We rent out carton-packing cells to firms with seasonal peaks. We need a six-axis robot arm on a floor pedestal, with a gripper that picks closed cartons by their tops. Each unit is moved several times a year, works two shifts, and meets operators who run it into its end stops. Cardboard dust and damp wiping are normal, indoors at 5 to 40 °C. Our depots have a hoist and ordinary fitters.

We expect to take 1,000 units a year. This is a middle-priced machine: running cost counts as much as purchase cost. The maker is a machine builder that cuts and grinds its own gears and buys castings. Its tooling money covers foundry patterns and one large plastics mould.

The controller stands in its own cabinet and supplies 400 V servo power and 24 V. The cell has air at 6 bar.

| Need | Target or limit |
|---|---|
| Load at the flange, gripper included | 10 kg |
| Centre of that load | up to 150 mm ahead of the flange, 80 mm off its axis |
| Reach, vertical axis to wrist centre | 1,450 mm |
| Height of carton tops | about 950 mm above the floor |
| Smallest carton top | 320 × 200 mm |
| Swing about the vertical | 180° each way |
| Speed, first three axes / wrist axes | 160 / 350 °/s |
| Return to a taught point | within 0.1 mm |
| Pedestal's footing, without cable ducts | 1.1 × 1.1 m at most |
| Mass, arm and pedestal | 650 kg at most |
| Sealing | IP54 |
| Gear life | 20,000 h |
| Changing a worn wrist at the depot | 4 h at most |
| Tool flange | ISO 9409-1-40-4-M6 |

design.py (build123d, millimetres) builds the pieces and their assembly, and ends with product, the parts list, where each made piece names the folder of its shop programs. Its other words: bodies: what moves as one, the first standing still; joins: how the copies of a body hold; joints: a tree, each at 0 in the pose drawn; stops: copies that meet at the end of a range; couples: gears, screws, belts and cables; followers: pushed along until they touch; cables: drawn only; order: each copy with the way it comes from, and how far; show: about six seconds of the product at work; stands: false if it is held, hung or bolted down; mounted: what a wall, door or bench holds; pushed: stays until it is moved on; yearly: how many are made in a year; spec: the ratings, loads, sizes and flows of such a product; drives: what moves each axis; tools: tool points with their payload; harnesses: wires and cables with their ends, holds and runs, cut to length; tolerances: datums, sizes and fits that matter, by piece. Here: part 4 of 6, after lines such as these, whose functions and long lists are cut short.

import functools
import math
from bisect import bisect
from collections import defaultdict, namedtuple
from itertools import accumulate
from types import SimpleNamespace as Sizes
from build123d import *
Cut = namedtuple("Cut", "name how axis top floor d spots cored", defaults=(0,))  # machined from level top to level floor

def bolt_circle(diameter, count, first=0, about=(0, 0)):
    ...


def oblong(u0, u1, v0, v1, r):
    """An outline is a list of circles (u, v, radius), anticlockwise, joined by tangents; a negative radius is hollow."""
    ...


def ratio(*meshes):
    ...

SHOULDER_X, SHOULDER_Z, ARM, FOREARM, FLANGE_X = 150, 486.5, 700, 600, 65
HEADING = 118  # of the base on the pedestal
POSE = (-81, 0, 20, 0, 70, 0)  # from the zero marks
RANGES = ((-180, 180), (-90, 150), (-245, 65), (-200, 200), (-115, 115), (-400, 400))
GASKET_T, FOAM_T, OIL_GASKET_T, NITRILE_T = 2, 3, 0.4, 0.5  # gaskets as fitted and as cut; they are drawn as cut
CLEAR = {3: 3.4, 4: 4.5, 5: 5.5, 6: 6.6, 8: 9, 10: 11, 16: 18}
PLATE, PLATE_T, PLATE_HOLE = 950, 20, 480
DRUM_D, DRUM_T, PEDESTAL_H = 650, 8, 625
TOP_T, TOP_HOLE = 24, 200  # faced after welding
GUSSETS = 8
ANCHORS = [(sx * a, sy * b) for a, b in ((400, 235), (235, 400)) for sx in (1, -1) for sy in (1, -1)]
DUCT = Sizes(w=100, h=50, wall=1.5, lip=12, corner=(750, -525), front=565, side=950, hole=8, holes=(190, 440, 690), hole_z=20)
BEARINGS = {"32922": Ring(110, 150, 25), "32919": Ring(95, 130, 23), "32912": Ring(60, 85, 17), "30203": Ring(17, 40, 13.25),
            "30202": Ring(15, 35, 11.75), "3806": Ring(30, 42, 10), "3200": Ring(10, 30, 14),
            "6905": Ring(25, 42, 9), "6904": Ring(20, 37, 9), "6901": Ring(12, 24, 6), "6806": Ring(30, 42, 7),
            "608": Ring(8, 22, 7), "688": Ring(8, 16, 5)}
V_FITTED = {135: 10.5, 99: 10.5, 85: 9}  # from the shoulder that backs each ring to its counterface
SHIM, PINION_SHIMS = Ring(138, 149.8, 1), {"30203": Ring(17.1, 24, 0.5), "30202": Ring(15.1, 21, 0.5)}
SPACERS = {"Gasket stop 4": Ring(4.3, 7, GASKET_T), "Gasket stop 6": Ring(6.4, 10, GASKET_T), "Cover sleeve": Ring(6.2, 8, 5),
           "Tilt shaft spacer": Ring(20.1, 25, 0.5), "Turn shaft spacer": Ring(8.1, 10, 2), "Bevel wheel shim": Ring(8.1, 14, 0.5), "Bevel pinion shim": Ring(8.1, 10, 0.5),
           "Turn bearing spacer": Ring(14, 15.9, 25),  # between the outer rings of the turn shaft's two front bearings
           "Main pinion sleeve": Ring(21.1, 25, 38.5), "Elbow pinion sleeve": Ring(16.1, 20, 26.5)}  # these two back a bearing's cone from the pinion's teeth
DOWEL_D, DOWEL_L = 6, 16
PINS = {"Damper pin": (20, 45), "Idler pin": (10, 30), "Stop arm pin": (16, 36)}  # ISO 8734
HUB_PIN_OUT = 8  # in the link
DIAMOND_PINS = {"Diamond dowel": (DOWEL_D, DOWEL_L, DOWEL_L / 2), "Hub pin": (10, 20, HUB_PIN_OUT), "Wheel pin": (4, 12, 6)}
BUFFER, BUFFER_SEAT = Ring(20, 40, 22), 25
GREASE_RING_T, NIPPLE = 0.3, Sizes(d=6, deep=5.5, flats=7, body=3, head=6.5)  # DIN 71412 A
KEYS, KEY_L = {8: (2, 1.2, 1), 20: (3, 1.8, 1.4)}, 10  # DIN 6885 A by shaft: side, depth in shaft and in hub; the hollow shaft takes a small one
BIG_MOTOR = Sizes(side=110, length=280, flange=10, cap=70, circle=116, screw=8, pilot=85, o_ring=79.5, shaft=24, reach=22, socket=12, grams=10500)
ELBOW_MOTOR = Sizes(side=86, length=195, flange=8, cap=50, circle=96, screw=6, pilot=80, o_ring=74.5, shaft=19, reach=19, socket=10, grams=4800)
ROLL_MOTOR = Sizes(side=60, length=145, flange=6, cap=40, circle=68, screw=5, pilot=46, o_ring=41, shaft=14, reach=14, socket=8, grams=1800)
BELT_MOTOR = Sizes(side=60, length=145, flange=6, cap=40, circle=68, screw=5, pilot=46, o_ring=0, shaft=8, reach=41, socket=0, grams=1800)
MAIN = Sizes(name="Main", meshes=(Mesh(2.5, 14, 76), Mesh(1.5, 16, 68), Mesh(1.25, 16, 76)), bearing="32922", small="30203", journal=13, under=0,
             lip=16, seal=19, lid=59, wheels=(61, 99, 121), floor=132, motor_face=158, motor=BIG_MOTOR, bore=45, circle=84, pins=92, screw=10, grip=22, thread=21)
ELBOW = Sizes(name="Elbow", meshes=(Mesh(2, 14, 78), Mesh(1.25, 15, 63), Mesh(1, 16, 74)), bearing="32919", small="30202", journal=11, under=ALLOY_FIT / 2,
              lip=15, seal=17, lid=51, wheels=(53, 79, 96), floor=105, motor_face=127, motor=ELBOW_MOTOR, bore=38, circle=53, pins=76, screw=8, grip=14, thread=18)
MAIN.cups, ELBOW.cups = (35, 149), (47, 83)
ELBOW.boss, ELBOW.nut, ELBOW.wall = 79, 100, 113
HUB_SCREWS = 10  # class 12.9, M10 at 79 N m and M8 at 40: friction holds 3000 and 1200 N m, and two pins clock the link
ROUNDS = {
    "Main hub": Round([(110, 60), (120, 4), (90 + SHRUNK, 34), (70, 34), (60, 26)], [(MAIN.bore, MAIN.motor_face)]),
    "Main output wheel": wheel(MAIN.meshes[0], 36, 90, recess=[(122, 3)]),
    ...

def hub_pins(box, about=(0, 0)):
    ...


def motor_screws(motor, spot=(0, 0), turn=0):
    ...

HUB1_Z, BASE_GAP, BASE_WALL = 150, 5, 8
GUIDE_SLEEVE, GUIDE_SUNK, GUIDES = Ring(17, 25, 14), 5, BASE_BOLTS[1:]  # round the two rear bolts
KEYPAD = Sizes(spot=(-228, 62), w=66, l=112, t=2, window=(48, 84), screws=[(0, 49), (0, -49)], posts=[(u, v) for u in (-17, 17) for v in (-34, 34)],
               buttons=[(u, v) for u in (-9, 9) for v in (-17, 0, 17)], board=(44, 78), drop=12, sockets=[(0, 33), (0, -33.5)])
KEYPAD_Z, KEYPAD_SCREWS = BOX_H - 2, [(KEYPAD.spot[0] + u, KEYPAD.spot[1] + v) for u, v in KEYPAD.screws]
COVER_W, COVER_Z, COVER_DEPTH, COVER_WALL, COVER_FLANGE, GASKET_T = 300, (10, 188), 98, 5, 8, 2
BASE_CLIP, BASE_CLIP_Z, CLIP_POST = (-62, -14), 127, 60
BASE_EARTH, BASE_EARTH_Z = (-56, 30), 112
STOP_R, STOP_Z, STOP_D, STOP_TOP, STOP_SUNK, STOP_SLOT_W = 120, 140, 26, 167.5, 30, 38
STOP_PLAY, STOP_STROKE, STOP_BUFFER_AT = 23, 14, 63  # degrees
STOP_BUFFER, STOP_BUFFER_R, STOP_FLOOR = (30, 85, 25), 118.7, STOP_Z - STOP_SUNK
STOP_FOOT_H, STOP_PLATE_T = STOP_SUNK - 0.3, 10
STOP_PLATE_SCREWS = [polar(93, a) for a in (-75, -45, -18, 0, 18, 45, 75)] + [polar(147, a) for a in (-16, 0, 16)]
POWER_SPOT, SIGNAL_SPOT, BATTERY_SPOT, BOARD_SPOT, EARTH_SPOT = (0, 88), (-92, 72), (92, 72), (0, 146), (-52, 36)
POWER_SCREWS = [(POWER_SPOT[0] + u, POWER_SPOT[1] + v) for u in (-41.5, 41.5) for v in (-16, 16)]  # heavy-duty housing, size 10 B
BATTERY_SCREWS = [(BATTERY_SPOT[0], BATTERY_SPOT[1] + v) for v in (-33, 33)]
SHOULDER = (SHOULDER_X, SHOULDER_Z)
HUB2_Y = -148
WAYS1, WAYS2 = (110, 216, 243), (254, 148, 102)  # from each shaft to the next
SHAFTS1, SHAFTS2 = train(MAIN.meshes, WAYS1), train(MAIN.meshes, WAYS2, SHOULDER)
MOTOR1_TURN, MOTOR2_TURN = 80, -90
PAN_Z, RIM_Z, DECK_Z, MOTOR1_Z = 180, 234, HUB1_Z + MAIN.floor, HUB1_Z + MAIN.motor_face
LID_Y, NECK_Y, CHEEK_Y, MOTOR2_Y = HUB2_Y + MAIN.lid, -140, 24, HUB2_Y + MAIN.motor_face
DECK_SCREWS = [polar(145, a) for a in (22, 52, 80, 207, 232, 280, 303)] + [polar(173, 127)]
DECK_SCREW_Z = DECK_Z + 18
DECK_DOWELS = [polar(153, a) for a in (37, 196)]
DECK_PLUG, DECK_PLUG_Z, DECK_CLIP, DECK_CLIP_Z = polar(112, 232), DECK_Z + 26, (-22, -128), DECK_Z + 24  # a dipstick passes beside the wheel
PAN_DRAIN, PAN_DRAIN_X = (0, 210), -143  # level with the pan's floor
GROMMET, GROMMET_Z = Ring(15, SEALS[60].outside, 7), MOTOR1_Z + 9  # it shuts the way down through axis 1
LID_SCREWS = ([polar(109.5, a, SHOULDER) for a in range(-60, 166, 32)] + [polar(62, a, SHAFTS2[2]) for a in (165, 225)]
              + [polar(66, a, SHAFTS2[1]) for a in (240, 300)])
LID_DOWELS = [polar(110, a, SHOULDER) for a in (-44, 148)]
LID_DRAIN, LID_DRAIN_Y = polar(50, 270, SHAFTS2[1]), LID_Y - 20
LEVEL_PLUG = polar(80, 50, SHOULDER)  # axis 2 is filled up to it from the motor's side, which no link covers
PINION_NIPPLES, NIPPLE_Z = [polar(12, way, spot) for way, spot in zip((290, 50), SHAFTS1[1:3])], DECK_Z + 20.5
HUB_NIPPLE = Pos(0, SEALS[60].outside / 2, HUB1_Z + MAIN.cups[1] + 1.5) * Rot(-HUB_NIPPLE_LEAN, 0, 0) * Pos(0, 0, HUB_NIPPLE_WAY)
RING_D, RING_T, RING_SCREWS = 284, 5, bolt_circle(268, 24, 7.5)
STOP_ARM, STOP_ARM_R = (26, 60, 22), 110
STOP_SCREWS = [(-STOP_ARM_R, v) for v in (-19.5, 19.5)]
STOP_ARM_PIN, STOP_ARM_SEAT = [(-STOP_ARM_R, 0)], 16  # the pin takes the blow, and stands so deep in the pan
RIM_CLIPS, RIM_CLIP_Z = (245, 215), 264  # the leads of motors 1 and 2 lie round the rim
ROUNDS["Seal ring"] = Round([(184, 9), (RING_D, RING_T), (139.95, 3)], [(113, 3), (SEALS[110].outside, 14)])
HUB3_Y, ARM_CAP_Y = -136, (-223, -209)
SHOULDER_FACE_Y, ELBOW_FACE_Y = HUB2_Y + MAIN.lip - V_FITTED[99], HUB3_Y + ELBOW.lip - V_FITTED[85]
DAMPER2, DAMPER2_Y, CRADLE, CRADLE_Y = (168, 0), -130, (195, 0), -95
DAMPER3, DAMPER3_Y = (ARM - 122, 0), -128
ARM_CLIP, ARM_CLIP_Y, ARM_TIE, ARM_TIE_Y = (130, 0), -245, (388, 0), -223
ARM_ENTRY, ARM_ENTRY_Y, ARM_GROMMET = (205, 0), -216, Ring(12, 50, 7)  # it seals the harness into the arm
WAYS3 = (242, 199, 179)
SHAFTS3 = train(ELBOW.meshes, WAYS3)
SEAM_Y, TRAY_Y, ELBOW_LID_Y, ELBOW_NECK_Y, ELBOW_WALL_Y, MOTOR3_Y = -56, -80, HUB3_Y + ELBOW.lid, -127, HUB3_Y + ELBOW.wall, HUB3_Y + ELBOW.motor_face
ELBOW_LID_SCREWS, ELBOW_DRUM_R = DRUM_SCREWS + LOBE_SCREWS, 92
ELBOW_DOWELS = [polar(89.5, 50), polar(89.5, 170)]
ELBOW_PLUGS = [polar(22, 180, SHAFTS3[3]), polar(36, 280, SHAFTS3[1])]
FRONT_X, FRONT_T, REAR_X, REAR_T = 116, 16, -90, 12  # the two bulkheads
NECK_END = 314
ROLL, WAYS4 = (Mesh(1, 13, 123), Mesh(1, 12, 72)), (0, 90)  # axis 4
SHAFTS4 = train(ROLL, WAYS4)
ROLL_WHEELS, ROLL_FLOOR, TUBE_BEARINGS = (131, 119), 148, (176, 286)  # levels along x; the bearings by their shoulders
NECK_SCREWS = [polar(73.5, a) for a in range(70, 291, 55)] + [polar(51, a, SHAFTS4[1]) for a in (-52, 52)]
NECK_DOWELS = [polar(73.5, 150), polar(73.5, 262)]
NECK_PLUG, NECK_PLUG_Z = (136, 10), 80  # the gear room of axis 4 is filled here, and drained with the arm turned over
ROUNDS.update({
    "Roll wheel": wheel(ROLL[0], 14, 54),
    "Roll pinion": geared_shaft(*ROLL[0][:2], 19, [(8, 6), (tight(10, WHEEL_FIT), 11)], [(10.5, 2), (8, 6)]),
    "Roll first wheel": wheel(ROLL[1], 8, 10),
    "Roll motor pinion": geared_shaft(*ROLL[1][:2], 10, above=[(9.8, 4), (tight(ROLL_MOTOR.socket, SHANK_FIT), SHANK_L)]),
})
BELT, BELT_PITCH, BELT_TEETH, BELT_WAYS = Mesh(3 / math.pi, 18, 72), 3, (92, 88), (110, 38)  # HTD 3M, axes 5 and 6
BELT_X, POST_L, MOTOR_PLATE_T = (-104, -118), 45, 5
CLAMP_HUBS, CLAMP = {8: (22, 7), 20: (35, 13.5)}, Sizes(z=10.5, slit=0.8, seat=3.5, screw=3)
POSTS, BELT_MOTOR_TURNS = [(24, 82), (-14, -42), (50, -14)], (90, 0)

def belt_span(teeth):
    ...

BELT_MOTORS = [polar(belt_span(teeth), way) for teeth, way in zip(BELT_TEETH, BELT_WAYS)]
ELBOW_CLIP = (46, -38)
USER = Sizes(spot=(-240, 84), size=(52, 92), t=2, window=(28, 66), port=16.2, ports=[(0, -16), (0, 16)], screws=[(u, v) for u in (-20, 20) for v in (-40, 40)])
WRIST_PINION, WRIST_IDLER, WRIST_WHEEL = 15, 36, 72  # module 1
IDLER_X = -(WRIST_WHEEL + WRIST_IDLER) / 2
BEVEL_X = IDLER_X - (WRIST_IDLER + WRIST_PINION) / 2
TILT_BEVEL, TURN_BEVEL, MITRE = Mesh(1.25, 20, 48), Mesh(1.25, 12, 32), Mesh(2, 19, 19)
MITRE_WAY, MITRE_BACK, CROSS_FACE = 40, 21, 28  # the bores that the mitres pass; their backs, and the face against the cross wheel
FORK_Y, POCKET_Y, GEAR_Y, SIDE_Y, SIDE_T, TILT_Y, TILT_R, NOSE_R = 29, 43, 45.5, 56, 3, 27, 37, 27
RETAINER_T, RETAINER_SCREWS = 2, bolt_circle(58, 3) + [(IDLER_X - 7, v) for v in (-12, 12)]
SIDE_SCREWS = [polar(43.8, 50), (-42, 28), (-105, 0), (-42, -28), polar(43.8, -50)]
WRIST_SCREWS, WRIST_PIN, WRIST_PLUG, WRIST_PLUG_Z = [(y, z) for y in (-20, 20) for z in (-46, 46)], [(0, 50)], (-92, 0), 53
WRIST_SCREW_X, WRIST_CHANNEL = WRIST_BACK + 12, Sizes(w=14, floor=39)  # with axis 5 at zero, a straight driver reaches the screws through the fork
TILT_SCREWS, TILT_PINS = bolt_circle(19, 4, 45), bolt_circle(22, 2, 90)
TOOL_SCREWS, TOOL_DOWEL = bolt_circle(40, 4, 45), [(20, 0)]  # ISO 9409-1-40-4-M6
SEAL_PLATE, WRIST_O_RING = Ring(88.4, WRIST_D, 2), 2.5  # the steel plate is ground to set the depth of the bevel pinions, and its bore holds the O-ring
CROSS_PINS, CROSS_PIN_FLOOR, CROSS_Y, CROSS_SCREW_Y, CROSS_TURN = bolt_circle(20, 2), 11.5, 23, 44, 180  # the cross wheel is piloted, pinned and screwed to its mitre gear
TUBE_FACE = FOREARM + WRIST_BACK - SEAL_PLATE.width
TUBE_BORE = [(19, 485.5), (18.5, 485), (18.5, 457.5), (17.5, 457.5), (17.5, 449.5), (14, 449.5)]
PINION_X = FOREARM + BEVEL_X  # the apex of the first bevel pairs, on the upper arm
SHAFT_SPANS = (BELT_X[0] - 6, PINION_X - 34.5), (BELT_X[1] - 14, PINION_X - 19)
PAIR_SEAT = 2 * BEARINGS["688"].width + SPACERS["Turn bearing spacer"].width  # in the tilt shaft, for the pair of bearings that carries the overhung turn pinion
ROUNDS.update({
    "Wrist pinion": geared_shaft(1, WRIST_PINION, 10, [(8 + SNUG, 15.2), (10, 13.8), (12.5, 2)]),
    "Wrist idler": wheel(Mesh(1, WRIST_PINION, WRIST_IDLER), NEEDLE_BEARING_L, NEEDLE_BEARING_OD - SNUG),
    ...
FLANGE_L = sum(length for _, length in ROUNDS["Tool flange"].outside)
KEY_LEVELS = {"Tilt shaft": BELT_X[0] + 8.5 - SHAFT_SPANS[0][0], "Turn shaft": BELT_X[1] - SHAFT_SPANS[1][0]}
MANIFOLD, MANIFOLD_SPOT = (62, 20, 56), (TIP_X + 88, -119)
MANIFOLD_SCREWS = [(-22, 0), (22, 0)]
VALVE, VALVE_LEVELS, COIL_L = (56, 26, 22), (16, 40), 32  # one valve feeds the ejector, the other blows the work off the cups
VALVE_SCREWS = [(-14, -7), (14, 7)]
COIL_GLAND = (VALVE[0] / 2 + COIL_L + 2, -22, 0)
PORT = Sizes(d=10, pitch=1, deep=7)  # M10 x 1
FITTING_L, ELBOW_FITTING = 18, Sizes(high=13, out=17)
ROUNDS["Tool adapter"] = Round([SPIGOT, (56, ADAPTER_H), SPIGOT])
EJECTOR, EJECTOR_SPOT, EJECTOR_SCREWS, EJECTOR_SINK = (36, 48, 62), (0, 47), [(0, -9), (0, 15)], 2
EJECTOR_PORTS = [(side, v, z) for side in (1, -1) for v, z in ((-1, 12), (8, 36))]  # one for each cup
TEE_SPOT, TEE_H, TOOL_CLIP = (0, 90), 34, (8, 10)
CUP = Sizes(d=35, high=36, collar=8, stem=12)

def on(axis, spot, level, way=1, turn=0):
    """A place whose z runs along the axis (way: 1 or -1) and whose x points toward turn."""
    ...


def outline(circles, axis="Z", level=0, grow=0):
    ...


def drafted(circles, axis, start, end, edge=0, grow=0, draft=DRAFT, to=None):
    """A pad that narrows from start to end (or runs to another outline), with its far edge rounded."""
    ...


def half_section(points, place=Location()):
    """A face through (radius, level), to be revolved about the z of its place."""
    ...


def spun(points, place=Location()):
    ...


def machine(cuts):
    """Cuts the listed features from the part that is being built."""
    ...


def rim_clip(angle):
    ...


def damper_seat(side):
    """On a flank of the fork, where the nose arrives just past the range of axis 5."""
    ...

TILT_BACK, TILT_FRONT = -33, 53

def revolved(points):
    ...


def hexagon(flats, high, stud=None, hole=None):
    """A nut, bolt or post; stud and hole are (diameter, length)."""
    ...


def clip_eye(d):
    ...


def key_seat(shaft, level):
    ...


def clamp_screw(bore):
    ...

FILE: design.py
def pulley(teeth, bore):
    """The belt runs round z = 0; the clamp hub is above. A motor's pulley has no flanges, and slides into its slack belt."""
    r, hub, (side, _, deep) = BELT.module * teeth / 2 - 0.38, CLAMP_HUBS[bore][0], KEYS[bore]
    with BuildPart() as piece:
        with BuildSketch(Plane.XY.offset(-5)):
            Circle(r)
            with PolarLocations(r - 0.3, teeth):
                Circle(0.95, mode=Mode.SUBTRACT)
        extrude(amount=10)
        with Locations((0, 0, 5.5), (0, 0, -5.5)):
            Cylinder(r + 2 if teeth == BELT.wheel else r - 1.3, 1)
        with Locations((0, 0, 6)):
            Cylinder(hub / 2, 8, align=(Align.CENTER, Align.CENTER, Align.MIN))
            for size in (hub, hub + 1, CLAMP.slit), (hub, CLAMP.slit, 8):
                Box(*size, align=(Align.MAX, Align.CENTER, Align.MIN), mode=Mode.SUBTRACT)
        shank, clear = CLAMP.screw / 2, CLEAR[CLAMP.screw] / 2
        add(spun([(0, hub), (3, hub), (3, 0), (clear, 0), (clear, -CLAMP.seat), (shank, -CLAMP.seat), (shank, -hub), (0, -hub)], clamp_screw(bore)), mode=Mode.SUBTRACT)
        Hole(bore / 2)
        Box(bore / 2 + deep, side, 30, align=(Align.MIN, Align.CENTER, Align.CENTER), mode=Mode.SUBTRACT)
    return piece.part


PULLEYS = {"Motor pulley": (BELT.pinion, 8), "Tilt pulley": (BELT.wheel, 20), "Turn pulley": (BELT.wheel, 8)}


def belt(teeth):
    wheels = [(0, 0, BELT.module * BELT.wheel / 2), (belt_span(teeth), 0, BELT.module * BELT.pinion / 2)]
    with BuildPart() as piece:  # its teeth are left out
        extrude(outline(wheels, grow=0.8) - outline(wheels, grow=-0.38), amount=4.5, both=True)
    return piece.part


def block(size, holes=(), d=0, r=3):
    with BuildPart() as piece:
        with BuildSketch():
            RectangleRounded(*size[:2], r)
            if holes:
                with Locations(list(holes)):
                    Circle(d / 2, mode=Mode.SUBTRACT)
        extrude(amount=size[2])
    return piece.part


def power_socket():
    with BuildPart() as socket:
        add(block((93, 43, 4), [(u - POWER_SPOT[0], v - POWER_SPOT[1]) for u, v in POWER_SCREWS], CLEAR[4]))
        extrude(outline(oblong(-36.5, 36.5, -21.5, 21.5, 4)), amount=26, dir=(0, 0, 1))
        extrude(outline(oblong(-32, 32, -17, 17, 4)), amount=10, dir=(0, 0, -1))
    return socket.part


def power_plug():
    with BuildPart() as plug:
        add(drafted(oblong(-36.5, 36.5, -21.5, 21.5, 8), "Z", 0, 58, edge=6, to=oblong(-28, 28, -20, 20, 10)))
        with Locations((0, 0, 58)):
            add(hexagon(30, 8))
        revolve(half_section([(0, 66), (13, 66), (13, 74), (15, 74), (15, 90, 5), (0, 90)]))
    return plug.part


def battery():
    with BuildPart() as pack:
        add(block((14, 74, 2), [(0, v - BATTERY_SPOT[1]) for _, v in BATTERY_SCREWS], CLEAR[3]))
        add(drafted(oblong(-19, 19, -27, 27, 5), "Z", 0, 20, edge=4))
    return pack.part


def port_holes(places, d=PORT.d):
    """Tapped ports in the part that is being built."""
    add([spun([(0, 0), (d / 2, 0), (d / 2, -PORT.deep - 1), (0, -PORT.deep - 1)], place) for place in places], mode=Mode.SUBTRACT)


MANIFOLD_FEET = [on("Z", spot, 0, -1) for spot in MANIFOLD_SCREWS]
MANIFOLD_INLET = on("Z", (-10, 0), MANIFOLD[2], turn=-90)
VALVE_SEATS = [on("Y", (u, level + v), -MANIFOLD[1] / 2, -1) for level in VALVE_LEVELS for u, v in VALVE_SCREWS]
COIL_SEAT = on("X", (-VALVE[1] / 2, 0), VALVE[0] / 2)
VALVE_OUTLET, VALVE_EXHAUST = on("Y", (0, 0), -VALVE[1], -1), on("X", (-VALVE[1] / 2, 0), -VALVE[0] / 2, -1)
EJECTOR_FEET = [on("Z", spot, 0, -1) for spot in EJECTOR_SCREWS]
EJECTOR_VACUUM = [on("X", (v, z), side * EJECTOR[0] / 2, side) for side, v, z in EJECTOR_PORTS]
EJECTOR_INLET, EJECTOR_GAUGE = on("Y", (0, 52), EJECTOR[1] / 2), on("X", (15.5, 12), EJECTOR[0] / 2)  # the inlet stays behind the cups' lips
TEE_PORTS = [Pos(0, 0, TEE_H), on("X", (0, TEE_H - 16), 13)]


def manifold():
    with BuildPart() as base:  # its galleries are left out
        add(block(MANIFOLD, r=2))
        port_holes(MANIFOLD_FEET, 5)
        port_holes(VALVE_SEATS, 3)
        port_holes([MANIFOLD_INLET])
    return base.part


def solenoid_valve():
    """It sits on the manifold with y = 0, and its coil points along x."""
    length, high, wide = VALVE
    with BuildPart() as valve:
        extrude(outline(oblong(-length / 2, length / 2, -high, 0, 2)), amount=wide / 2, both=True)
        with Locations([on("Z", (u, -high / 2), side * wide / 2, side) for u in (-19, 19) for side in (1, -1)]):
            Cylinder(2.5, 3, mode=Mode.SUBTRACT)
        port_holes([VALVE_OUTLET, VALVE_EXHAUST, COIL_SEAT])
        machine([Cut("valve screws", "drill", "Y", -high, 0, CLEAR[3], VALVE_SCREWS)])
    return valve.part


def valve_coil():
    """It screws into the valve, and has a plug whose gland points along -y."""
    start, (_, high, wide) = VALVE[0] / 2, VALVE
    with BuildPart() as coil:
        extrude(outline(oblong(start, start + COIL_L - 8, 2 - high, 0, 3)), amount=wide / 2 - 1, both=True)
        extrude(outline(oblong(start + COIL_L - 10, start + COIL_L + 14, -12, 18, 4)), amount=wide / 2, both=True)
        add([drafted([(COIL_GLAND[0], 0, 6.5)], "Y", -10, COIL_GLAND[1], edge=1), drafted([(3, 0, 3)], "X", start + COIL_L, start + COIL_L + 17, edge=1)])
        add(spun([*port_stud(), (0, 0)], COIL_SEAT))
    return coil.part


def port_stud():
    return [(0, -PORT.deep), (PORT.d / 2 - 0.5, -PORT.deep), (PORT.d / 2, 0.5 - PORT.deep), (PORT.d / 2, 0)]


def straight_fitting():
    with BuildPart() as fitting:
        add(hexagon(14, 6))
        revolve(half_section([*port_stud(), (6, 0), (6, FITTING_L - 4), (4.5, FITTING_L - 4), (4.5, FITTING_L - 2), (6.5, FITTING_L - 2), (6.5, FITTING_L), (0, FITTING_L)]))
        Hole(2)
    return fitting.part


ELBOW_MOUTH = on("X", (0, ELBOW_FITTING.high), ELBOW_FITTING.out)


def elbow_fitting(stud=PORT.d):
    with BuildPart() as fitting:  # its passage is left out
        add(hexagon(13, 5, (stud, PORT.deep)))
        add(drafted([(0, 0, 6.2)], "Z", 5, ELBOW_FITTING.high + 7, edge=4))
        add(spun([(0, -ELBOW_FITTING.out), (5.5, -ELBOW_FITTING.out), (5.5, -4), (4.5, -4), (4.5, -2), (6.5, -2), (6.5, 0), (0, 0)], ELBOW_MOUTH))
    return fitting.part


def silencer():
    return revolved([*port_stud(), (7.5, 0), (7.5, 26, 3), (0, 26)])


def blanking_plug():
    with BuildPart() as plug:
        revolve(half_section([*port_stud(), (7, 0), (7, 3), (0, 3)]))
        with BuildSketch(Plane.XY.offset(3)):
            RegularPolygon(2.5, 6, major_radius=False)
        extrude(amount=-5, mode=Mode.SUBTRACT)
    return plug.part


def ejector():
    with BuildPart() as body:  # its nozzles and galleries are left out
        add(block(EJECTOR))
        port_holes(EJECTOR_FEET, 5)
        port_holes([*EJECTOR_VACUUM, EJECTOR_INLET, EJECTOR_GAUGE])
        with Locations([(0, -EJECTOR[1] / 2, z) for z in (44, 49, 54)]):
            Box(22, 4, 2, mode=Mode.SUBTRACT)  # the exhaust
    return body.part


def brass_tee():
    with BuildPart() as tee:
        add(hexagon(17, TEE_H, (PORT.d, PORT.deep)))
        add(spun([(0, -13), (7, -13), (7, 0), (0, 0)], TEE_PORTS[1]))
        port_holes(TEE_PORTS)
        Hole(2)
        add(spun([(0, -13), (2, -13), (2, 0), (0, 0)], TEE_PORTS[1]), mode=Mode.SUBTRACT)
    return tee.part


def vacuum_switch():
    with BuildPart() as switch:
        add(hexagon(14, 4, (PORT.d, PORT.deep)))
        add(drafted([(0, 0, 13)], "Z", 4, 30, edge=3))
        add(drafted([(0, 18, 4)], "Y", 10, 19, edge=1))
    return switch.part


def suction_cup():
    """Bellows of one and a half folds; its neck lies on z = 0."""
    r, high = CUP.d / 2, CUP.high
    return revolved([(2, 0), (9, 0), (9, 8), (r - 1, 14), (r - 1, 16), (9.5, 23), (r, high - 1), (r, high), (r - 1.5, high), (7, 23), (r - 4, 15), (6, 9), (2, 9)])


def cup_holder():
    with BuildPart() as holder:
        add(hexagon(17, CUP.collar, (PORT.d, CUP.stem)))
        port_holes([on("Z", (0, 0), -CUP.stem, -1)], 5)
        Hole(1.5)
    return holder.part


def user_socket():
    with BuildPart() as socket:  # M12 x 1, IEC 61076-2-101
        add(hexagon(19, 3, (16, 9)))
        revolve(half_section([(0, 3), (6, 3), (6, 9.5), (5.5, 10), (0, 10)]))
    return socket.part


def user_plug():
    with BuildPart() as plug:
        add(drafted([(0, 0, 9)], "Z", 0, 15, edge=4))
        add(drafted([(0, 8, 6.5)], "X", 0, 30, edge=2, draft=3))
        port_holes([on("Z", (0, 0), 0, -1)], 12)
    return plug.part


# ================================================================ where each copy sits, in the order of assembly
BASE = Pos(0, 0, PEDESTAL_H) * Rot(0, 0, HEADING)
FRAME = BASE * Rot(0, 0, POSE[0])
LOWER = FRAME * Pos(SHOULDER_X, 0, SHOULDER_Z) * Rot(0, POSE[1] - 90, 0)
UPPER = LOWER * Pos(ARM, 0, 0) * Rot(0, POSE[2] + 90, 0)
TUBE = UPPER * Rot(POSE[3], 0, 0)
WRIST = TUBE * Pos(FOREARM, 0, 0)
TILT = WRIST * Rot(0, POSE[4], 0)
TOOL = TILT * Rot(POSE[5], 0, 0)

PLACES, BODIES, JOINS, JOINTS, COUPLES, ORDER = defaultdict(list), defaultdict(list, base=[]), [], [], [], []


def where(place, *p):
    return [round(c, 3) for c in (place * Pos(*p or (0, 0, 0))).position]


def toward(place, *v):
    return [round(c, 7) for c in (place * Pos(*v or (0, 0, 1))).position - place.position]


def copy(piece, body, place, **joins):
    """Names a copy; press="Frame-1" joins it to that one."""
    PLACES[piece].append(place)
    name = f"{piece}-{len(PLACES[piece])}"
    BODIES[body].append(name)
    JOINS.extend([name, other, kind] for kind, other in joins.items())
    return name


def step(steps, names, place, way=1, travel=60):
    steps.append({"put": names, "from": toward(place, 0, 0, way), "travel": travel} if any("put" in s for s in steps) else {"put": names})


def put(steps, piece, body, place, way=1, travel=60, **joins):
    """A copy that comes against its own z (way 1) or along it."""
    name = copy(piece, body, place, **joins)
    step(steps, [name], place, way, travel)
    return name


def put_all(steps, piece, body, places, way=1, travel=60, **joins):
    names = [copy(piece, body, place, **joins) for place in places]
    step(steps, names, places[0], way, travel)
    return names


def put_round(steps, piece, body, places, centre, lift):
    """Copies round a column: each comes in from the side and then along its own z."""
    for place in places:
        outward = (place.position - centre.position).normalized() * 250
        steps.append({"put": [copy(piece, body, place)], "path": [toward(place, 0, 0, lift), [round(c, 1) for c in outward]]})


def put_group(steps, name, own, place, way=1, travel=150):
    steps.append({"group": name, "steps": own})
    step(steps, ["@" + name], place, way, travel)


def put_bearing(steps, code, place, outer, inner, way=1, travel=60):
    """outer, inner: the body of each ring, and the copy that it is pressed to, if any."""
    names = [copy(f"Bearing {code} {ring}", body, place, **({"press": seat} if seat else {})) for ring, (body, seat) in (("outer", outer), ("inner", inner))]
    step(steps, names, place, way, travel)


def coming(piece):
    return f"{piece}-{len(PLACES[piece]) + 1}"


def pattern(link, axis, spots, level, way=1, turn=0):
    return [link * on(axis, spot, level, way, turn) for spot in spots]


def put_dowels(steps, body, link, axis, spots, face, into, case):
    """A round dowel, and a diamond pin whose lands stand across the line between the two."""
    (u0, v0), (u1, v1) = spots
    places = pattern(link, axis, spots, face - into * DOWEL_L / 2, into, math.degrees(math.atan2(v1 - v0, u1 - u0)))
    for piece, place in zip(("Dowel", "Diamond dowel"), places):
        put(steps, piece, body, place, -1, press=case)


def hinge(name, parent, place, moves=None, **more):
    JOINTS.append({"name": name, "type": "hinge", "on": parent, "moves": moves or name, "at": where(place), "axis": toward(place), **more})


def couple(follows, drive, turns, *between):
    COUPLES.append({"follows": follows, "drive": drive, "ratio": turns, "between": list(between)})


def motor_group(kind, motor, place, body, rotor):
    names = [copy(kind + part, body, place) for part in ("", " brake", " resolver")] + [copy(kind + " rotor", rotor, place)]
    own = [{"put": names}]
    if motor.o_ring:
        put(own, kind + " O-ring", body, place * Pos(0, 0, -2.9), -1)
    return own, names[0], names[-1]


def put_clip(steps, d, body, place, length=10):
    """A P-clip under its screw; gives the hold that it is for a harness."""
    name = put(steps, f"Clip {d}", body, place, travel=25)
    put(steps, f"Screw M5x{length}", body, place * Pos(0, 0, 1.6), travel=25)
    return {"by": name, "at": where(place, *clip_eye(d)), "along": toward(place, 0, 1, 0)}


def put_pulley(steps, piece, body, place, way, shaft):
    name = put(steps, piece, body, place, way, clamp=shaft)
    put(steps, "Screw M3x10", body, place * clamp_screw(PULLEYS[piece][1]), travel=20)
    return name


LINKS = ("base", "frame", "lower arm", "upper arm", "forearm", "tilt", "flange")
AXES = (BASE, LOWER * on("Y", (0, 0), 0), UPPER * on("Y", (0, 0), 0), UPPER * on("X", (0, 0), NECK_END), WRIST * on("Y", (0, 0), 0), TILT * on("X", (0, 0), FLANGE_X))
for n, place in enumerate(AXES):
    hinge(f"axis {n + 1}", LINKS[n], place, LINKS[n + 1], range=[end - POSE[n] for end in RANGES[n]])
MOTORS = {}


def gearbox(steps, n, box, link, axis, zero, shafts, ways, body, case, lid, output, ring=0):
    """Fills the open case from the lid's side, and fits out the lid. Gives the hub, the wheel that the motor drives, and the lid's steps."""
    def at(k, level, way=1, turn=0):
        return link * on(axis, shafts[k], zero + level, way, turn)

    def shaft(own, k):
        place = at(k, box.lid - box.journal, turn=ways[k - 1] + 180) if k else at(0, 0, turn=HUB_TURNS[n - 1])
        put(own, spindles[k].rpartition("-")[0], bodies[k], place, -1, 130)
        put(own, wheels[k].rpartition("-")[0], bodies[k], at(k, box.wheels[k], turn=ways[k] + 180 / box.meshes[k].wheel), 1, 100, press=spindles[k])
        if not k:
            put_all(own, "Hub pin", output, pattern(place, "Z", hub_pins(box), -HUB_PIN_OUT, turn=90), -1, press=hub)
        return own

    def case_bearing(code, k):
        place = at(k, box.floor + ring + BEARINGS[code].width, -1)
        put_bearing(steps, code, place, (body, case), (bodies[k], spindles[k]), 1, 120)
        if ring:
            put(steps, f"Grease ring {code}", bodies[k], place, 1, 120)

    hub, small, cover = coming(f"{box.name} hub"), BEARINGS[box.small].width, []
    bodies = [output, f"axis {n} output pinion", f"axis {n} middle pinion"]
    spindles = [hub, coming(f"{box.name} output pinion"), coming(f"{box.name} middle pinion")]
    wheels = [coming(f"{box.name} {stage} wheel") for stage in ("output", "middle", "first")]
    lid = put(cover, lid, body, link)
    for k in 1, 2:
        case_bearing(box.small, k)
        put_bearing(cover, box.small, at(k, box.lid - small), (body, lid), (bodies[k], spindles[k]), 1, 120)
        hinge(bodies[k], body, at(k, box.floor))
    for k in 2, 1:
        put_group(steps, f"axis {n} shaft {k}", shaft([], k), at(k, 0), -1, 170)
    put(steps, f"{box.name} pinion sleeve", bodies[2], at(2, box.lid + PINION_SHIMS[box.small].width), -1)
    for k in 1, 2:
        put(steps, f"Shim {box.small}", bodies[k], at(k, box.lid), -1)
    if box is MAIN:
        case_bearing("32912", 0)
        put_group(steps, f"axis {n} shaft 0", shaft([], 0), at(0, 0), -1, 170)
        put(steps, "Shaft seal 60", body, at(0, box.motor_face, -1), -1, 40, press=case)
        put_bearing(steps, box.bearing, at(0, box.cups[0]), (body, None), (output, hub), -1, 80)
        put(steps, "Bearing shim", body, at(0, box.cups[0] - SHIM.width), -1)
    else:
        put_bearing(cover, box.bearing, at(0, box.cups[0], -1), (body, lid), (output, hub))
        shaft(cover, 0)
    couple(bodies[1], f"axis {n}", ratio(box.meshes[0]) * (1 if body == LINKS[n] else -1), spindles[1], wheels[0])
    couple(bodies[2], bodies[1], -ratio(box.meshes[1]), spindles[2], wheels[1])
    return hub, wheels[2], cover


def geared_motor(steps, n, kind, motor, mesh, link, axis, spot, level, way, turn, facing, body, first_wheel, screws):
    place, rotor, piece = link * on(axis, spot, level, way, turn), f"motor {n}", kind + " pinion"
    own, *MOTORS[n] = motor_group(kind, motor, place, body, rotor)
    length = sum(part for _, part in ROUNDS[piece].outside[:-1])
    pinion = put(own, piece, rotor, link * on(axis, spot, level - way * (motor.reach + length), way, facing), -1, press=MOTORS[n][1])
    put_group(steps, f"motor {n} with its pinion", own, place, 1, 60)
    put_all(steps, screws, body, pattern(place, "Z", motor_screws(motor), motor.flange), travel=motor.length + 30)
    hinge(rotor, body, link * on(axis, spot, level))
    couple(rotor, next(b for b, names in BODIES.items() if first_wheel in names), -ratio(mesh), pinion, first_wheel)


HUB_TURNS = (-POSE[0], 90 - POSE[1], 90 + POSE[2])  # each hub's bolt circle stands square to the link that it is screwed to

# The pedestal is MAG welded, painted and anchored.
put(ORDER, "Floor plate", "base", Location())
put(ORDER, "Drum", "base", Pos(0, 0, PLATE_T) * Rot(0, 0, 20), weld="Floor plate-1")
put_all(ORDER, "Gusset", "base", [Rot(0, 0, 360 * k / GUSSETS) * Pos(DRUM_D / 2, PLATE_T / 2, PLATE_T) * Rot(90, 0, 0) for k in range(GUSSETS)], weld="Floor plate-1")
ORDER[-1].update({"from": [0, 0, 1], "travel": 600})
JOINS += [[f"Gusset-{k + 1}", "Drum-1", "weld"] for k in range(GUSSETS)]
put(ORDER, "Top plate", "base", BASE * Pos(0, 0, -TOP_T), weld="Drum-1")
put_all(ORDER, "Guide sleeve", "base", pattern(BASE, "Z", GUIDES, -GUIDE_SUNK), press="Top plate-1")
STUDS = put_all(ORDER, "Anchor stud", "base", pattern(Location(), "Z", ANCHORS, 0))
put_all(ORDER, "Washer M16", "base", pattern(Location(), "Z", ANCHORS, PLATE_T))
put_all(ORDER, "Nut M16", "base", pattern(Location(), "Z", ANCHORS, PLATE_T + 3))
put(ORDER, "Front duct", "base", Pos(*DUCT.corner) * Rot(0, 0, 180))
put(ORDER, "Side duct", "base", Pos(*DUCT.corner) * Rot(0, 0, 90), weld="Front duct-1")

# The gearbox unit of axes 1 and 2, and the base under it.
unit, HOLDS = [], {}
put(unit, "Frame", "frame", FRAME)
_, wheel1, lid1 = gearbox(unit, 1, MAIN, FRAME, "Z", HUB1_Z, SHAFTS1, WAYS1, "frame", "Frame-1", "Gear pan", "base", GREASE_RING_T)
put_dowels(unit, "frame", FRAME, "Z", DECK_DOWELS, DECK_Z, 1, "Frame-1")
put_group(unit, "gear pan with its bearings", lid1, FRAME, -1, 150)
put_all(unit, "Screw M10x35", "frame", pattern(FRAME, "Z", DECK_SCREWS, DECK_SCREW_Z), travel=40)
put(unit, "Oil plug", "frame", FRAME * on("Z", DECK_PLUG, DECK_PLUG_Z), travel=20)
put(unit, "Oil plug", "frame", FRAME * on("X", PAN_DRAIN, PAN_DRAIN_X, -1))
put_all(unit, "Grease nipple", "frame", pattern(FRAME, "Z", PINION_NIPPLES, NIPPLE_Z), travel=20)
put(unit, "Grease nipple", "frame", FRAME * HUB_NIPPLE, travel=30)
sealed = []
put(sealed, "Seal ring", "frame", FRAME * Pos(0, 0, HUB1_Z + MAIN.lip))
put(sealed, "Shaft seal 110", "frame", FRAME * Pos(0, 0, HUB1_Z + MAIN.seal), press="Seal ring-1")
put_group(unit, "seal ring with its seal", sealed, FRAME, -1, 60)
put_all(unit, "Screw M6x12", "frame", pattern(FRAME, "Z", RING_SCREWS, PAN_Z - RING_T, -1))
put(unit, "Stop arm pin", "frame", FRAME * on("Z", STOP_ARM_PIN[0], PAN_Z + STOP_ARM_SEAT, -1), press="Gear pan-1")
put(unit, "Stop arm", "frame", FRAME * on("Z", (-STOP_ARM_R, 0), PAN_Z - RING_T, -1))
put_all(unit, "Screw M10x30", "frame", pattern(FRAME, "Z", STOP_SCREWS, PAN_Z - RING_T - STOP_ARM[2] / 2, -1))
hub2, wheel2, lid2 = gearbox(unit, 2, MAIN, FRAME, "Y", HUB2_Y, SHAFTS2, WAYS2, "frame", "Frame-1", "Shoulder lid", "lower arm")
put_dowels(unit, "frame", FRAME, "Y", LID_DOWELS, LID_Y, 1, "Frame-1")
put(lid2, "Shaft seal 110", "frame", FRAME * on("Y", SHOULDER, HUB2_Y + MAIN.seal), press="Shoulder lid-1")
put_group(unit, "shoulder lid with its bearings", lid2, AXES[1], -1, 100)
put_all(unit, "Screw M8x30", "frame", pattern(FRAME, "Y", LID_SCREWS, LID_Y - 15, -1), travel=80)
put(unit, "Oil plug", "frame", FRAME * on("Y", LEVEL_PLUG, MOTOR2_Y))

put(unit, "Oil plug", "frame", FRAME * on("Y", LID_DRAIN, LID_DRAIN_Y, -1))
put(unit, "Sealing cap 45", "lower arm", FRAME * on("Y", SHOULDER, MOTOR2_Y, -1), -1, press=hub2)
geared_motor(unit, 1, "Main motor", BIG_MOTOR, MAIN.meshes[2], FRAME, "Z", SHAFTS1[3], MOTOR1_Z, 1, MOTOR1_TURN, WAYS1[2] + 180, "frame", wheel1, "Screw M8x25")
geared_motor(unit, 2, "Main motor", BIG_MOTOR, MAIN.meshes[2], FRAME, "Y", SHAFTS2[3], MOTOR2_Y, 1, MOTOR2_TURN, WAYS2[2] + 180, "frame", wheel2, "Screw M8x25")
foot = []
put(foot, "Base", "base", BASE)
put_all(foot, "Stop buffer", "base", [BASE * Rot(0, 0, way * STOP_BUFFER_AT) * Pos(STOP_BUFFER_R, 0, STOP_FLOOR) for way in (-1, 1)], glue="Base-1")
put(foot, "Stop pin", "stop pin", BASE * Pos(0, 0, STOP_FLOOR))
put(foot, "Stop plate", "base", BASE * Pos(0, 0, STOP_Z))
put_all(foot, "Sunk screw M8x25", "base", pattern(BASE, "Z", STOP_PLATE_SCREWS, STOP_Z + STOP_PLATE_T))
put(foot, "V-ring 135", "base", BASE * Pos(0, 0, HUB1_Z + MAIN.lip - V_FITTED[135]), press="Base-1")
# Near each end of axis 1 the stop arm pushes the pin along its greased track, and there it stays.
hinge("stop pin", "base", BASE * Pos(0, 0, STOP_Z - STOP_SUNK / 2), range=[-STOP_PLAY, STOP_PLAY], holds_by="load")
put_group(unit, "base with its stop", foot, BASE, -1, 120)
put_all(unit, "Screw M10x40", "base", pattern(BASE, "Z", bolt_circle(MAIN.circle, HUB_SCREWS), HUB1_Z - MAIN.grip, -1), travel=180)
put(unit, "Post M5x60", "base", BASE * on("Z", BASE_CLIP, BASE_CLIP_Z, -1), travel=150)
HOLDS["base"] = put_clip(unit, 15, "base", BASE * on("Z", BASE_CLIP, BASE_CLIP_Z - CLIP_POST, -1, 90))
EARTH_FACE = BASE * on("Z", BASE_EARTH, BASE_EARTH_Z, -1)
put(unit, "Spring washer", "base", EARTH_FACE * Pos(0, 0, 0.8), travel=150)
EARTH = put(unit, "Screw M5x10", "base", EARTH_FACE * Pos(0, 0, 2), travel=150)

# The lower arm.
put(unit, "V-ring 99", "lower arm", FRAME * on("Y", SHOULDER, SHOULDER_FACE_Y), -1, press=hub2)
arm = []
put(arm, "Lower arm", "lower arm", LOWER)
put(arm, "Shoulder damper", "lower arm", LOWER * on("Y", DAMPER2, DAMPER2_Y))
put(arm, "Damper pin", "lower arm", LOWER * on("Y", DAMPER3, DAMPER3_Y - BUFFER_SEAT), press="Lower arm-1")
put(arm, "Damper", "lower arm", LOWER * on("Y", DAMPER3, DAMPER3_Y), press="Damper pin-1")
put_group(unit, "lower arm with its dampers", arm, AXES[1], -1)
put_all(unit, "Screw M10x40", "lower arm", pattern(LOWER, "Y", bolt_circle(MAIN.circle, HUB_SCREWS), HUB2_Y - MAIN.grip, -1), travel=110)
put(unit, "Sealing cap 120", "lower arm", LOWER * on("Y", (0, 0), ARM_CAP_Y[0]), -1, press="Lower arm-1")

# The upper arm: gears of axis 3, then the neck with the tube and the gears of axis 4.
upper, housing = [], "Elbow housing-1"
put(upper, "Elbow housing", "upper arm", UPPER)
hub3, wheel3, lid3 = gearbox(upper, 3, ELBOW, UPPER, "Y", HUB3_Y, SHAFTS3, WAYS3, "upper arm", housing, "Elbow lid", "lower arm")
put_dowels(upper, "upper arm", UPPER, "Y", ELBOW_DOWELS, ELBOW_LID_Y, 1, housing)
carrier, HUB3 = [], UPPER * on("Y", (0, 0), HUB3_Y)
put(carrier, "Seal carrier", "upper arm", HUB3 * Pos(0, 0, ELBOW.lip), press="Elbow lid-1")
put(carrier, "Shaft seal 105", "upper arm", HUB3 * Pos(0, 0, ELBOW.seal), press="Seal carrier-1")
put_group(lid3, "carrier with its seal", carrier, HUB3, -1, 60)
put_group(upper, "elbow lid with the hub", lid3, HUB3, -1, 100)
put_all(upper, "Screw M5x25", "upper arm", pattern(UPPER, "Y", ELBOW_LID_SCREWS, ELBOW_LID_Y - 15, -1), travel=80)
put_bearing(upper, "32912", HUB3 * Pos(0, 0, ELBOW.cups[1]), ("upper arm", housing), ("lower arm", hub3))
put(upper, "Elbow nut", "lower arm", HUB3 * Pos(0, 0, ELBOW.nut))
put(upper, "Shaft seal 72", "upper arm", HUB3 * on("Z", (0, 0), ELBOW.wall - 1, -1), -1, press=housing)
put_all(upper, "Oil plug", "upper arm", pattern(UPPER, "Y", ELBOW_PLUGS, ELBOW_LID_Y - 13, -1))
put(upper, "V-ring 85", "lower arm", UPPER * on("Y", (0, 0), ELBOW_FACE_Y), -1, press=hub3)


def along(level, spot=(0, 0), way=1, turn=0):
    return UPPER * on("X", spot, level, way, turn)


neck, in_neck, on_tube = [], ("upper arm", "Arm neck-1"), ("forearm", "Forearm tube-1")
put(neck, "Arm neck", "upper arm", UPPER)
put_bearing(neck, "32912", along(TUBE_BEARINGS[1]), in_neck, on_tube)
put(neck, "Shaft seal 70", "upper arm", along(NECK_END, way=-1), -1, press="Arm neck-1")
step(neck, [copy("Forearm tube", "forearm", TUBE)], AXES[3], 1, 200)
put_bearing(neck, "32912", along(TUBE_BEARINGS[0], way=-1), in_neck, on_tube, 1, 80)
put(neck, "Lock nut", "forearm", along(TUBE_BEARINGS[0] - BEARINGS["32912"].width, way=-1))
put_bearing(neck, "608", along(ROLL_FLOOR, SHAFTS4[1]), in_neck, ("axis 4 pinion", "Roll pinion-1"), -1)
put(neck, "Roll wheel", "forearm", along(ROLL_WHEELS[0], turn=WAYS4[0] + 180 / ROLL[0].wheel), -1, press="Forearm tube-1")
layshaft = []
put(layshaft, "Roll pinion", "axis 4 pinion", along(FRONT_X - 6, SHAFTS4[1], turn=WAYS4[0] + 180))
put(layshaft, "Roll first wheel", "axis 4 pinion", along(ROLL_WHEELS[1], SHAFTS4[1], turn=WAYS4[1] + 180 / ROLL[1].wheel), -1, press="Roll pinion-1")
put_group(neck, "roll pinion with its wheel", layshaft, AXES[3], -1, 60)
put_bearing(neck, "608", along(FRONT_X, SHAFTS4[1], -1), ("upper arm", housing), ("axis 4 pinion", "Roll pinion-1"))
put(upper, "Shaft seal 20", "upper arm", along(FRONT_X - 8), press=housing)
put_dowels(upper, "upper arm", UPPER, "X", NECK_DOWELS, FRONT_X, -1, housing)
put_group(upper, "neck with the tube", neck, AXES[3])
put_all(upper, "Screw M6x50", "upper arm", pattern(UPPER, "X", NECK_SCREWS, FRONT_X + 40), travel=120)
put(upper, "Oil plug", "upper arm", UPPER * on("Z", NECK_PLUG, NECK_PLUG_Z))
hinge("axis 4 pinion", "upper arm", along(FRONT_X, SHAFTS4[1]))
couple("axis 4 pinion", "axis 4", -ratio(ROLL[0]), "Roll pinion-1", "Roll wheel-1")
geared_motor(upper, 4, "Roll motor", ROLL_MOTOR, ROLL[1], UPPER, "X", SHAFTS4[2], FRONT_X - FRONT_T, -1, -90, WAYS4[1] + 180, "upper arm", "Roll first wheel-1", "Screw M5x16")
upper[-2:] = [{"put": last["put"], "path": [toward(UPPER, -back, 0, 0), toward(UPPER, 0, 200, 0)]} for last, back in zip(upper[-2:], (30, 158))]  # in from the open side
geared_motor(upper, 3, "Elbow motor", ELBOW_MOTOR, ELBOW.meshes[2], UPPER, "Y", SHAFTS3[3], MOTOR3_Y, 1, 90, WAYS3[2] + 180, "upper arm", wheel3, "Screw M6x20")

# The two drive shafts, one inside the other, with their belts and motors. Both come from the rear, so that no keyway passes a seal's lip.
shafts, on_tilt_shaft, on_turn_shaft = [], ("tilt shaft", "Tilt shaft-1"), ("turn shaft", "Turn shaft-1")
put(shafts, "Tilt shaft", "tilt shaft", along(SHAFT_SPANS[0][0]))
PAIR_X = SHAFT_SPANS[0][1] - PAIR_SEAT
put(shafts, "Lip seal 8", "tilt shaft", along(PAIR_X - 5), press="Tilt shaft-1")
put(shafts, "Turn shaft", "turn shaft", along(SHAFT_SPANS[1][0]), -1, 850)
put_bearing(shafts, "688", along(PAIR_X), on_tilt_shaft, on_turn_shaft)
put(shafts, "Turn bearing spacer", "tilt shaft", along(PAIR_X + BEARINGS["688"].width))
put_bearing(shafts, "688", along(SHAFT_SPANS[0][1], way=-1), on_tilt_shaft, on_turn_shaft, -1)
put_bearing(shafts, "688", along(SHAFT_SPANS[0][0]), on_tilt_shaft, on_turn_shaft, -1)
put(upper, "Shaft seal 20", "forearm", along(TUBE_BORE[-1][1]), press="Forearm tube-1")
put_group(upper, "drive shafts with their bearings", shafts, AXES[3], -1, 850)
put_bearing(upper, "6904", along(TUBE_BORE[2][1]), on_tube, on_tilt_shaft)
put(upper, "Tilt bevel pinion", "tilt shaft", along(PINION_X), press="Tilt shaft-1")
put_bearing(upper, "6904", along(REAR_X + 0.5), ("upper arm", housing), on_tilt_shaft, -1)
put(upper, "Bevel pinion shim", "turn shaft", along(SHAFT_SPANS[0][1]))
put(upper, "Turn bevel pinion", "turn shaft", along(PINION_X, turn=180), press="Turn shaft-1")
for kind, x, side, ring, way in zip(("Tilt", "Turn"), BELT_X, (1, -1), (REAR_X + 0.5, SHAFT_SPANS[0][0]), BELT_WAYS):
    shaft = f"{kind.lower()} shaft"
    put(upper, f"{kind} shaft spacer", shaft, along(ring, way=-1))
    put(upper, f"{kind} key", shaft, PLACES[f"{kind} shaft"][0] * key_seat(PULLEYS[f"{kind} pulley"][1], KEY_LEVELS[f"{kind} shaft"]), travel=5)
    put_pulley(upper, f"{kind} pulley", shaft, along(x, way=side), -side, f"{kind} shaft-1")
    put(upper, f"{kind} belt", "upper arm", along(x, turn=way), -1)  # it hangs on its pulley until the motor comes
    hinge(shaft, "forearm", along(x))
put_all(upper, "Post M6x45", "upper arm", pattern(UPPER, "X", POSTS, REAR_X, -1))
pair, PLATE_X = [], REAR_X - POST_L - MOTOR_PLATE_T
put(pair, "Motor plate", "upper arm", along(PLATE_X))
for n, kind, spot, x, turn in zip((5, 6), ("Tilt", "Turn"), BELT_MOTORS, BELT_X, BELT_MOTOR_TURNS):
    place = along(PLATE_X, spot, -1, turn)
    own, *MOTORS[n] = motor_group("Belt motor" if n == 5 else "Turn motor", BELT_MOTOR, place, "upper arm", f"motor {n}")
    small = put_pulley(own, "Motor pulley", f"motor {n}", along(x, spot, -1, turn), -1, MOTORS[n][1])
    put_group(pair, f"motor {n} with its pulley", own, place, 1, 60)
    put(pair, "Nut plate", "upper arm", along(PLATE_X + MOTOR_PLATE_T, spot))
    put_all(pair, "Screw M5x16", "upper arm", pattern(place, "Z", motor_screws(BELT_MOTOR), BELT_MOTOR.flange), travel=BELT_MOTOR.length + 30)
    hinge(f"motor {n}", "upper arm", along(x, spot))
    COUPLES.append({"follows": f"motor {n}", "drive": f"{kind.lower()} shaft", "between": [small, f"{kind} pulley-1"], "belt": f"{kind} belt-1"})
put_group(upper, "plate with motors 5 and 6", pair, AXES[3], -1, 30)
upper[-1] = {"put": upper[-1]["put"], "path": [toward(UPPER, -45, 0, 0), toward(UPPER, 0, 250, 0)]}
put_all(upper, "Screw M6x16", "upper arm", pattern(UPPER, "X", POSTS, PLATE_X, -1))
put(upper, "Post M5x60", "upper arm", along(REAR_X + REAR_T, ELBOW_CLIP), travel=20)
HOLDS["elbow"] = put_clip(upper, 12, "upper arm", along(REAR_X + REAR_T + CLIP_POST, ELBOW_CLIP, turn=90))
put_group(unit, "upper arm, complete", upper, AXES[2], 1, 100)
put_all(unit, "Screw M8x30", "lower arm", pattern(LOWER, "Y", bolt_circle(ELBOW.circle, HUB_SCREWS, 0, (ARM, 0)), HUB3_Y - ELBOW.grip, -1), travel=100)

# The wrist, an exchange unit.
tilt, in_tilt, on_flange = [], ("tilt", "Tilt housing-1"), ("flange", "Tool flange-1")
put(tilt, "Tool flange", "flange", TOOL * on("X", (0, 0), FLANGE_X - FLANGE_L, turn=90))
put_bearing(tilt, "6905", TILT * on("X", (0, 0), 41), in_tilt, on_flange, -1, 90)
put(tilt, "Flange mitre", "flange", TOOL * on("X", (0, 0), 0, -1, 180), press="Tool flange-1")
step(tilt, [copy("Tilt housing", "tilt", TILT)], AXES[5], -1, 100)
put_bearing(tilt, "6901", TILT * on("X", (0, 0), -23), in_tilt, on_flange, -1)
put(tilt, "Nut M10", "flange", TOOL * on("X", (0, 0), -23, -1))
put(tilt, "Sealing cap 24", "tilt", TILT * on("X", (0, 0), TILT_BACK), -1, press="Tilt housing-1")
put(tilt, "Cross mitre", "cross shaft", TILT * on("Y", (0, 0), 0, 1, CROSS_TURN), -1)
put_bearing(tilt, "6806", TILT * on("Y", (0, 0), -CROSS_FACE), in_tilt, ("cross shaft", "Cross mitre-1"), -1)
wrist, in_wrist = [], ("forearm", "Wrist housing-1")
put(wrist, "Wrist housing", "forearm", WRIST)
for side in 1, -1:
    put(wrist, "Wrist damper", "forearm", WRIST * damper_seat(side), travel=120, press="Wrist housing-1")
put_group(wrist, "tilt housing with the flange", tilt, AXES[3], 1, 100)
hinge("cross shaft", "forearm", AXES[4])
couple("cross shaft", "axis 6", 1, "Cross mitre-1", "Flange mitre-1")  # a differential: the cross shaft turns by axes 5 and 6 together
for side, kind, mesh, last, body, joint in (1, "Tilt", TILT_BEVEL, "Tilt wheel", "tilt", "axis 5"), (-1, "Turn", TURN_BEVEL, "Cross wheel", "cross shaft", "cross shaft"):
    def across(x, y, turn=0):
        return WRIST * on("Y", (x, 0), side * y, side, turn)

    idler, first, pinion, between = f"{kind.lower()} idler", f"{kind.lower()} pinion", coming("Wrist pinion"), coming("Wrist idler")
    put(wrist, last.replace("wheel", "sleeve"), body, across(0, TILT_Y if side > 0 else CROSS_FACE), press=last + "-1")
    put(wrist, "Lip seal 35", "forearm", across(0, FORK_Y), press="Wrist housing-1")
    put_bearing(wrist, "3806", across(0, POCKET_Y - BEARINGS["3806"].width), in_wrist, (body, last + "-1"))
    put_bearing(wrist, "3200", across(BEVEL_X, FORK_Y), in_wrist, (first, pinion))
    put(wrist, "Idler pin", "forearm", across(IDLER_X, SIDE_Y - PINS["Idler pin"][1]), press="Wrist housing-1")
    put(wrist, "Bearing retainer", "forearm", across(0, POCKET_Y))
    put_all(wrist, "Sunk screw M3x8", "forearm", pattern(WRIST, "Y", RETAINER_SCREWS, side * (POCKET_Y + RETAINER_T), side))
    if side > 0:
        put_all(wrist, "Wheel pin", body, pattern(TILT, "Y", TILT_PINS, TILT_Y + 4, -1, 90), -1, press="Tilt housing-1")
        put(wrist, last, body, TILT * on("Y", (0, 0), TILT_Y - 2))
        put_all(wrist, "Screw M5x25", body, pattern(TILT, "Y", TILT_SCREWS, POCKET_Y))
    else:
        pinned, place = [], TILT * on("Y", (0, 0), -CROSS_Y, -1, CROSS_TURN)
        put(pinned, last, body, place)
        put_all(pinned, "Wheel pin", body, pattern(place, "Z", CROSS_PINS, CROSS_PIN_FLOOR - DIAMOND_PINS["Wheel pin"][1]), -1, press=last + "-1")
        put_group(wrist, "cross wheel with its pins", pinned, place, 1, 60)
        put(wrist, "Screw M6x30", body, across(0, CROSS_SCREW_Y))
    name = copy(f"{kind} bevel wheel", first, WRIST * on("Y", (BEVEL_X, 0), 0, -side, 180 + 180 / mesh.wheel), press=pinion)
    for piece in copy("Bevel wheel shim", first, across(BEVEL_X, FORK_Y - SPACERS["Bevel wheel shim"].width)), name:
        wrist.append({"put": [piece], "path": [toward(WRIST, 0, -side * 9, 0), toward(WRIST, -90, 0, 0)]})
    put(wrist, "Wrist pinion", first, across(BEVEL_X, 14))
    step(wrist, [copy("Bearing HK1010 cup", idler, across(IDLER_X, GEAR_Y), press=between), copy("Bearing HK1010 needles", "forearm", across(IDLER_X, GEAR_Y))], across(0, 0))
    put(wrist, "Wrist idler", idler, across(IDLER_X, GEAR_Y, 180 / WRIST_IDLER))
    put(wrist, "Wrist gasket", "forearm", across(0, SIDE_Y))
    put(wrist, "Wrist cover", "forearm", across(0, SIDE_Y + OIL_GASKET_T))
    put_all(wrist, "Button screw M4x10", "forearm", pattern(WRIST, "Y", SIDE_SCREWS, side * (SIDE_Y + OIL_GASKET_T + SIDE_T), side))
    hinge(idler, "forearm", WRIST * on("Y", (IDLER_X, 0), side * GEAR_Y))
    hinge(first, "forearm", WRIST * on("Y", (BEVEL_X, 0), side * GEAR_Y))
    couple(idler, joint, -WRIST_WHEEL / WRIST_IDLER, between, last + "-1")
    couple(first, idler, -WRIST_IDLER / WRIST_PINION, pinion, between)
    couple(f"{kind.lower()} shaft", first, side * ratio(mesh), f"{kind} bevel pinion-1", name)
put(wrist, "Oil plug", "forearm", WRIST * on("Z", WRIST_PLUG, WRIST_PLUG_Z))
put(unit, "Dowel", "forearm", TUBE * on("X", WRIST_PIN[0], TUBE_FACE - DOWEL_L / 2), press="Forearm tube-1")
put(unit, "Wrist seal plate", "forearm", TUBE * on("X", (0, 0), TUBE_FACE))
put(unit, "Wrist O-ring", "forearm", TUBE * on("X", (0, 0), TUBE_FACE + SEAL_PLATE.width / 2))
put_group(unit, "wrist", wrist, AXES[3], 1, 60)
for y, z in WRIST_SCREWS:  # each is laid into its notch
    unit.append({"put": [copy("Screw M6x25", "forearm", WRIST * on("X", (y, z), WRIST_SCREW_X))], "path": [toward(WRIST, 28, 0, 0), toward(WRIST, 0, 0, 2 * z)]})
put(unit, "Dowel", "flange", TOOL * on("X", (0, 0), FLANGE_X - 6.5, turn=90) * Pos(*TOOL_DOWEL[0]), press="Tool flange-1")

# Clips, the brake release unit, and the covers that close over the harness.
put(unit, "Cable bush", "lower arm", LOWER * on("Y", (ARM, 0), HUB3_Y - ELBOW.grip - ELBOW.screw, -1), travel=90, press="Lower arm-1")
for hold, piece, body, seat, place in (("grommet", "Grommet", "frame", "Frame-1", FRAME * Pos(0, 0, GROMMET_Z)),
                                       ("entry", "Arm grommet", "lower arm", "Lower arm-1", LOWER * on("Y", ARM_ENTRY, ARM_ENTRY_Y, -1))):
    HOLDS[hold] = {"by": put(unit, piece, body, place, travel=15, press=seat), "at": where(place, 0, 0, -2), "along": toward(place)}
HOLDS["deck"] = put_clip(unit, 15, "frame", FRAME * on("Z", DECK_CLIP, DECK_CLIP_Z))
for k, angle in enumerate(RIM_CLIPS):
    HOLDS[f"rim{k + 1}"] = put_clip(unit, 10, "frame", FRAME * rim_clip(angle))
HOLDS["arm"] = put_clip(unit, 12, "lower arm", LOWER * on("Y", ARM_CLIP, ARM_CLIP_Y, -1, 90))
TIE = put_clip(unit, 22, "lower arm", LOWER * on("Y", ARM_TIE, ARM_TIE_Y, -1, -90))
USER_FACE, sockets = UPPER * on("Y", USER.spot, TRAY_Y, -1), []
USER_PORTS = pattern(USER_FACE, "Z", USER.ports, GASKET_T + USER.t)
put(unit, "User gasket", "upper arm", USER_FACE)
put_all(unit, "Gasket stop 4", "upper arm", pattern(USER_FACE, "Z", USER.screws, 0))
put(sockets, "User panel", "upper arm", USER_FACE * Pos(0, 0, GASKET_T))
put_all(sockets, "User socket", "upper arm", USER_PORTS)
put_all(sockets, "User socket nut", "upper arm", pattern(USER_FACE, "Z", USER.ports, GASKET_T, -1))
put_group(unit, "user panel with its sockets", sockets, USER_FACE, 1, 40)
put_all(unit, "Button screw M4x10", "upper arm", pattern(USER_FACE, "Z", USER.screws, GASKET_T + USER.t))
keypad, PANEL = [], BASE * Pos(*KEYPAD.spot, KEYPAD_Z + GASKET_T)
put(keypad, "Brake panel", "base", PANEL)
put_all(keypad, "Screw M3x20", "base", pattern(PANEL, "Z", KEYPAD.posts, KEYPAD.t))
put_all(keypad, "Spacer", "base", pattern(PANEL, "Z", KEYPAD.posts, 0, -1))
put(keypad, "Brake membrane", "base", PANEL * Pos(0, 0, -FOAM_T), -1)
put_all(keypad, "Gasket stop 4", "base", pattern(PANEL, "Z", KEYPAD.screws, 0, -1))
put(keypad, "Brake board", "base", PANEL * Pos(0, 0, -KEYPAD.drop - 1.6), -1)
